**Kick-off: spare die plate for the small flat-die feed mill**

Farmers who press their own feed wear out the die of this mill, and a mill that is down means bought-in feed. We will supply a replacement flat die plate for 4 mm pellets. It lies on the upright shaft and turns under two rollers. A knife below cuts the strands.

**What it must do**
- Press at least 80 kg/h of ground feed (particles under 2 mm, 12 to 16% moisture) into pellets firm enough to bag and pour.
- Last at least 250 working hours, at 60 to 90 °C.
- Shed nothing into the feed.

**What the mill fixes**
- Shaft 26 mm g6, with a 6 x 6 mm parallel key sunk 3.5 mm.
- Shoulder below and washer above, both 30 mm across. The nut can clamp 15 to 25 mm.
- Chamber bore 122 mm; the die must not rub.
- Rollers sweep from radius 19 to 55 mm and are set 0.1 to 0.3 mm above the die. Each presses with up to 5 kN, on opposite sides of the shaft.
- Drive 2.2 kW at 290 rpm, continuous.
- Owners pull a stuck die with an extractor that has two M8 screws at 39 mm centres.

**Business**
- 3,000 a year, in batches between dies for other pellet sizes.
- Ex-works cost under €25. Dealers will not stock it above that.
- We are a general machining shop. There is no money for forming tools that serve one die, and nobody to spare for finishing holes by hand.

---

**What the mill hands me**

The shaft, key, shoulder, chamber, rollers and extractor are fixed. I choose the thickness, the hole pattern, the shape of each hole, the steel and the way it is made.

First the loads. At 290 rpm, 2.2 kW gives 2,200 / 30.4 = 72 N m. At the bore radius of 13 mm that is 5.5 kN on one flank of the keyway. The rollers add 5 kN each, centred at radius 37 mm, halfway across their track. Only the 30 mm shoulder holds the plate up, so it works as a disc bent down over its own hub.

For the outside I take 120 mm, which leaves 1 mm a side in the chamber. At 118 mm the gap would be 2 mm, and the largest meal particles would drop straight past the rim.

**How thick, for a firm pellet**

Wall friction in the hole makes the pellet firm, so the length of plain bore matters. For feed I want 4 to 5 hole diameters. The nut allows 15 to 25 mm of plate. With a cone about 1.6 mm deep at each end, 15 mm leaves 11.9 mm of plain bore, or 3.0 diameters, which risks crumbly pellets. At 25 mm it is 5.5 diameters, and the rollers spend power on friction. I settle on 20 mm: 16.9 mm plain, or 4.2 diameters.

Thickness also carries the bending. The weakest cut runs across the disc through the extractor holes. Each half sees 5,000 N on a lever of about 28 mm, from the roller to the middle of its half of the shoulder, so 140 N m. Taking out the bore and every hole mouth on that line leaves 42 mm of width, and 140,000 / (42 x 20² / 6) is 50 MPa. Three times that at a hole edge is 150 MPa at every roller pass, and a 20MnCr5 core stands about 400 MPa of repeated bending.

**Filling the roller track**

Output wants as many holes as the track will take. Concentric rings are easy to set out, but the webs vary from ring to ring. A square grid gives even webs but 13% fewer holes at the same pitch. I use a triangular grid, where every neighbour is equally far away.

The pitch is 7.4 mm, which leaves a 3.4 mm web between 4 mm holes. At 6.4 mm the web would be 2.4 mm, and the land between the cone mouths only 0.6 mm. At 8.5 mm I would lose about a quarter of the holes.

I keep every mouth inside the track. The innermost starts at radius 19.3 mm and the outermost ends at 54.7 mm. Two grid places fall under the extractor holes and are dropped, and six at the outer corners of the pattern stay undrilled. That leaves 148 holes and 1,860 mm² of open area. At 80 kg/h each hole passes 0.54 kg/h. With strands at about 1,100 kg/m³ they advance 11 mm/s, or 1.1 mm per roller pass.

**The mouth, and a second life**

A plain hole would leave flat steel between the holes, where meal is only crushed. Each hole therefore gets a cone with a 5.8 mm mouth, which squeezes the meal to the bore's section by 2.1 to 1 and leaves a 1.6 mm land. I choose 60° included over 90° because the face wears down. The 60° cone is gone after 1.56 mm of wear, the 90° cone after 0.9 mm.

The life target and the cost aim pull against each other. A dearer steel would buy hours, but coning the lower face as well gives the owner a second working face for some machine time. It costs 1.56 mm of plain bore, which the 20 mm plate can spare. Both faces are then alike, and the keyway runs right through, so the die can be turned over on the same shaft. The hub lies inward of the roller track and does not wear, so it still seats squarely.

**Hub, key and extractor**

The bore is 26 H7, which slides on the g6 shaft with 0.007 to 0.041 mm of clearance. The keyway is 6.06 mm wide, inside D10, so the key still enters if the quench closes it slightly. Its floor is 15.8 mm from the axis and the key's top is at 15.5 mm, so the key drives on its flank and never wedges. The flank in contact is 2.86 x 20 mm: 5,500 / 57 = 97 MPa.

The extractor holes are M8 at 39 mm centres, on the line square to the keyway. On the keyway's own line, one hole would reach in to radius 15.5 mm and break through the 15.8 mm floor. Their chamfers start at radius 15.3 mm, just clear of the 30 mm shoulder and washer. I tap them right through so that chips and packed meal can be pushed out, and so that they serve from either face.

**A steel that drills soft and wears hard**

The walls of the press holes wear as well as the face. Induction hardening the face of a medium-carbon plate would leave most of each bore soft. A through-hardened tool steel is hard everywhere, but it costs more, drills slowly and leaves brittle webs. Hardened stainless would resist rust, at a price the €25 aim doesn't favour.

I take case-hardening steel 20MnCr5. It is drilled soft, and the carburising gas then reaches every bore. A case 0.65 mm deep on both sides of a 3.4 mm web leaves 2.1 mm of tough core. Tempering at 180 °C gives about 58 HRC, and the feed at 90 °C won't soften it.

**Making 3,000 with 444,000 holes**

The blank is a 23 mm slice of 125 mm bar, bought sawn. A forging would save little metal on so plain a disc, would need its own dies, and would still have to be drilled. The lathe turns the faces, rim and bore in two chuckings, leaves 0.15 mm a side on the faces and bore for grinding, and breaks the edges deeply enough that 0.5 mm remains afterwards. The keyway is broached, so it is open at both ends with 0.25 mm root radii, and it then sets the angle for drilling.

A coolant-fed carbide drill makes each press hole in one pass, so no peck marks the channel. I don't ream: the owner runs the die in with oily meal, which polishes the bores. The cones are countersunk to 5.97 mm, because grinding 0.15 mm off the face brings the mouth down to 5.8 mm.

The M8 holes are tapped soft. The heat treater coats them with stop-off paste before carburising, then washes them out and chases them with a tap. Both faces and the bore are ground afterwards, leaving 0.5 mm of case there. I ask for faces parallel within 0.05 mm, since the rollers may stand only 0.1 mm away. Tumbling clears the burrs without hand work. The die is then washed, oiled and wrapped, with no plating.

**Fitting it**

Nothing is bought in except bar and the heat treatment, and the die needs no assembly. On the mill, the owner isolates the motor, removes the hopper, rollers and nut, and draws the old die with the extractor. The new die goes down on the clean shoulder, the key slides in, and the washer and nut follow. Then the rollers are refitted and their gap set, the knife is set and the hopper goes back.

**Check against the brief**

- Shaft and key: met as drawn; 26 H7 bore, 0.06 mm in all on the key's flanks, 0.3 mm over its top. The keyway's width is to be checked after the quench.
- Shoulder and washer, 30 mm: met; the hub is clear of holes to 30.6 mm, though the keyway crosses it.
- Clamping range: met at 20 mm.
- Chamber: met, 1 mm a side.
- Roller track: met; all press-hole mouths lie within it.
- Roller gap: to be tested; it needs the 0.05 mm parallelism, which I measure on the first batch.
- Roller and drive loads: bending and keyway met by hand calculation with both rollers loaded: 150 MPa at a hole edge against 400 MPa, and 97 MPa on the keyway against the 300 MPa that even a plain carbon-steel key stands. The shoulder isn't shown: 80 MPa (10,000 N on 125 mm²) is before the nut's clamp. If one roller runs empty, the nut must clamp with at least 7.3 kN (5,000 x 22 / 15) to keep the plate from tipping, and the load then stands on the shoulder's edge. That pressure must be worked out before release, from the nut's clamp and the shaft's steel, which I must ask for.
- Extractor: met for size and place, M8 at 39 mm; the threads are to be gauged after hardening.
- 4 mm pellets: the bore is 4 mm; pellet size and firmness to be tested.
- 80 kg/h: to be tested.
- 250 hours: to be tested, using both faces.
- Nothing shed into the feed: not met to the letter. No plating or paint to flake; burrs to be checked after tumbling. Rust and the steel worn off the die do reach the feed, so the buyer must say what trace is allowed. The wrapping oil must be feed-grade and the run-in meal thrown away.
- 60 to 90 °C: met; the steel is tempered at 180 °C.
- No forming tools: met; every shape is cut.
- No hand finishing of holes: met for the press holes; the two threads need masking and chasing, which the heat treater does.
- 3,000 a year in batches: open until the drilling time per die is worked out; another pellet size needs only other drills, countersinks and a drilling program.
- €25: not costed. The bar slice, the low-alloy steel and the unreamed holes serve it; the second face adds 148 cones. Machining and heat treatment, with the masking, must be priced before release. If they come out too dear, the lower cones or some holes must go.

Weak spots still open:
- The extractor holes reach out to radius 23.7 mm, inside the roller track. They will pack with meal and must be cleared before use. If they pass plugs nearly 7 mm thick into the pellets, they need stoppers.
- Only 2.5 mm of steel stands between their threads and the bore. If the paste fails, the threads turn hard, so I check their hardness on the first batch.
- The 1.6 mm lands are all case at the surface, and rollers run without feed will flatten the cones or chip steel into the feed. If lands chip in the life test, the mouths must be smaller.
- This steel rusts, so oily meal must be run through before each stop. If the buyer can't count on that, it must be hardened stainless.

design.py (build123d, millimetres) builds the pieces and their assembly, and ends with product, the parts list, where each made piece names the folder of its shop programs. Its other words: bodies: what moves as one, the first standing still; order: each copy with the way it comes from, and how far; part_of: the larger machine; yearly: how many are made in a year; spec: the ratings, loads, sizes and flows of such a product.

FILE: design.py
"""Reversible flat die for a small feed pellet mill. It lies on the mill's upright shaft and turns under two rollers."""

from math import radians, sin

from build123d import *


MATERIAL = "case-hardening steel 20MnCr5"

DIE_D = 120
THICKNESS = 20  # nominal size
EDGE_CHAMFER = 0.5  # on rim and bore

# The hub fits the mill's own shaft, whose key is one size under the 8 x 7 of a stock keyed shaft.
BORE_D = 26  # ISO 286 H7, slides on a g6 shaft
KEY_W = 6  # DIN 6885 key, 6 x 6, sunk 3.5 in the shaft
KEYWAY_W = KEY_W + 0.06  # within D10, so that the key still slides in after the quench
KEY_DEPTH = 2.8  # DIN 6885 hub depth for that key
KEY_ROOT_R = 0.25  # DIN 6885
KEY_FLOOR = BORE_D / 2 + KEY_DEPTH

PULLER_SPAN = 39
PULLER_D = 8  # ISO 261 M8 for the extractor screws
PULLER_PITCH = 1.25
PULLER_MOUTH_D = 8.4

HOLE_D = 4  # run in with oily meal before first use; straight through, with no relief
MOUTH_D = 5.8
CONE_ANGLE = 60  # included
HOLE_PITCH = 7.4  # triangular grid
ROW_PITCH = HOLE_PITCH * sin(radians(60))
# Half rows, from the middle row outward: (first hole, in pitches from the centre line; number of holes)
HALF_ROWS = [(4, 3), (3.5, 4), (3, 4), (1.5, 6), (0, 7), (0.5, 6), (0, 5), (0.5, 3), (0, 2)]

PULLER_HOLES = [(side * PULLER_SPAN / 2, 0) for side in (-1, 1)]
PRESS_HOLES = sorted({
    (x_side * (first + step) * HOLE_PITCH, y_side * row * ROW_PITCH)
    for row, (first, count) in enumerate(HALF_ROWS)
    for step in range(count)
    for x_side in (1, -1)
    for y_side in (1, -1)
})

ROLLER_NEWTONS = 5000  # each of the mill's two rollers; estimated
ROLLER_TRACK_R = 37
DRIVE_NEWTON_METRES = 72  # 2.2 kW at 290 rpm; estimated


def make_die_plate():
    inlet_face = Plane.XY.offset(THICKNESS)
    outlet_face = Plane.XY.rotated((180, 0, 0))  # coned alike, so that a worn die can be turned over
    with BuildPart() as die:
        with BuildSketch():
            Circle(DIE_D / 2)
            Circle(BORE_D / 2, mode=Mode.SUBTRACT)
        extrude(amount=THICKNESS)
        chamfer(die.edges().filter_by(GeomType.CIRCLE), EDGE_CHAMFER)

        # Keyway
        with BuildSketch():
            RectangleRounded(KEYWAY_W, KEY_FLOOR, KEY_ROOT_R, align=(Align.CENTER, Align.MAX))
        extrude(amount=THICKNESS, mode=Mode.SUBTRACT)

        # Press holes with their cones, and puller holes
        with Locations(inlet_face, outlet_face):
            with Locations(*PRESS_HOLES):
                CounterSinkHole(HOLE_D / 2, MOUTH_D / 2, THICKNESS / 2, CONE_ANGLE)
            with Locations(*PULLER_HOLES):
                CounterSinkHole(PULLER_D / 2, PULLER_MOUTH_D / 2, THICKNESS / 2, CONE_ANGLE)
    return die.part


if __name__ == "__main__":
    assembly = Compound(children=[
        Location((0, 0, 0)) * make_die_plate(),  # Die plate-1
    ])

product = {
    "name": "Flat pellet mill die, 120 x 20, 4 mm holes",
    "yearly": 3000,
    "part_of": "flat-die feed pellet mill",
    "pieces": {
        "Die plate": {
            "folder": "die_plate",
            "material": MATERIAL,
            "finish": "dull grey steel",
            "threads": [
                {"male": False, "d": PULLER_D, "pitch": PULLER_PITCH, "from": [x, y, THICKNESS], "to": [x, y, 0]}
                for x, y in PULLER_HOLES
            ],
        },
    },
    "bodies": {"die": ["Die plate-1"]},
    "order": [{"put": ["Die plate-1"]}],
    "spec": {
        "size": [DIE_D, DIE_D, THICKNESS],
        "grams": 1360,
        "mates": [
            ["Die plate-1", f"pellet mill's own shaft {BORE_D} with key {KEY_W} x {KEY_W}"],
            ["Die plate-1", f"M{PULLER_D}"],
        ],
        "flows": [{"of": "feed meal", "in": [*PRESS_HOLES[0], THICKNESS - 1], "out": [*PRESS_HOLES[0], 1], "bore": HOLE_D}],
        "loads": [
            *[{"on": "Die plate-1", "newtons": ROLLER_NEWTONS, "way": [0, 0, -1], "at": [side * ROLLER_TRACK_R, 0, THICKNESS]}
              for side in (-1, 1)],
            {"on": "Die plate-1", "newtons": round(DRIVE_NEWTON_METRES * 1000 / (BORE_D / 2)), "way": [1, 0, 0],
             "at": [KEYWAY_W / 2, KEY_DEPTH / 2 - KEY_FLOOR, THICKNESS / 2]},
        ],
    },
}
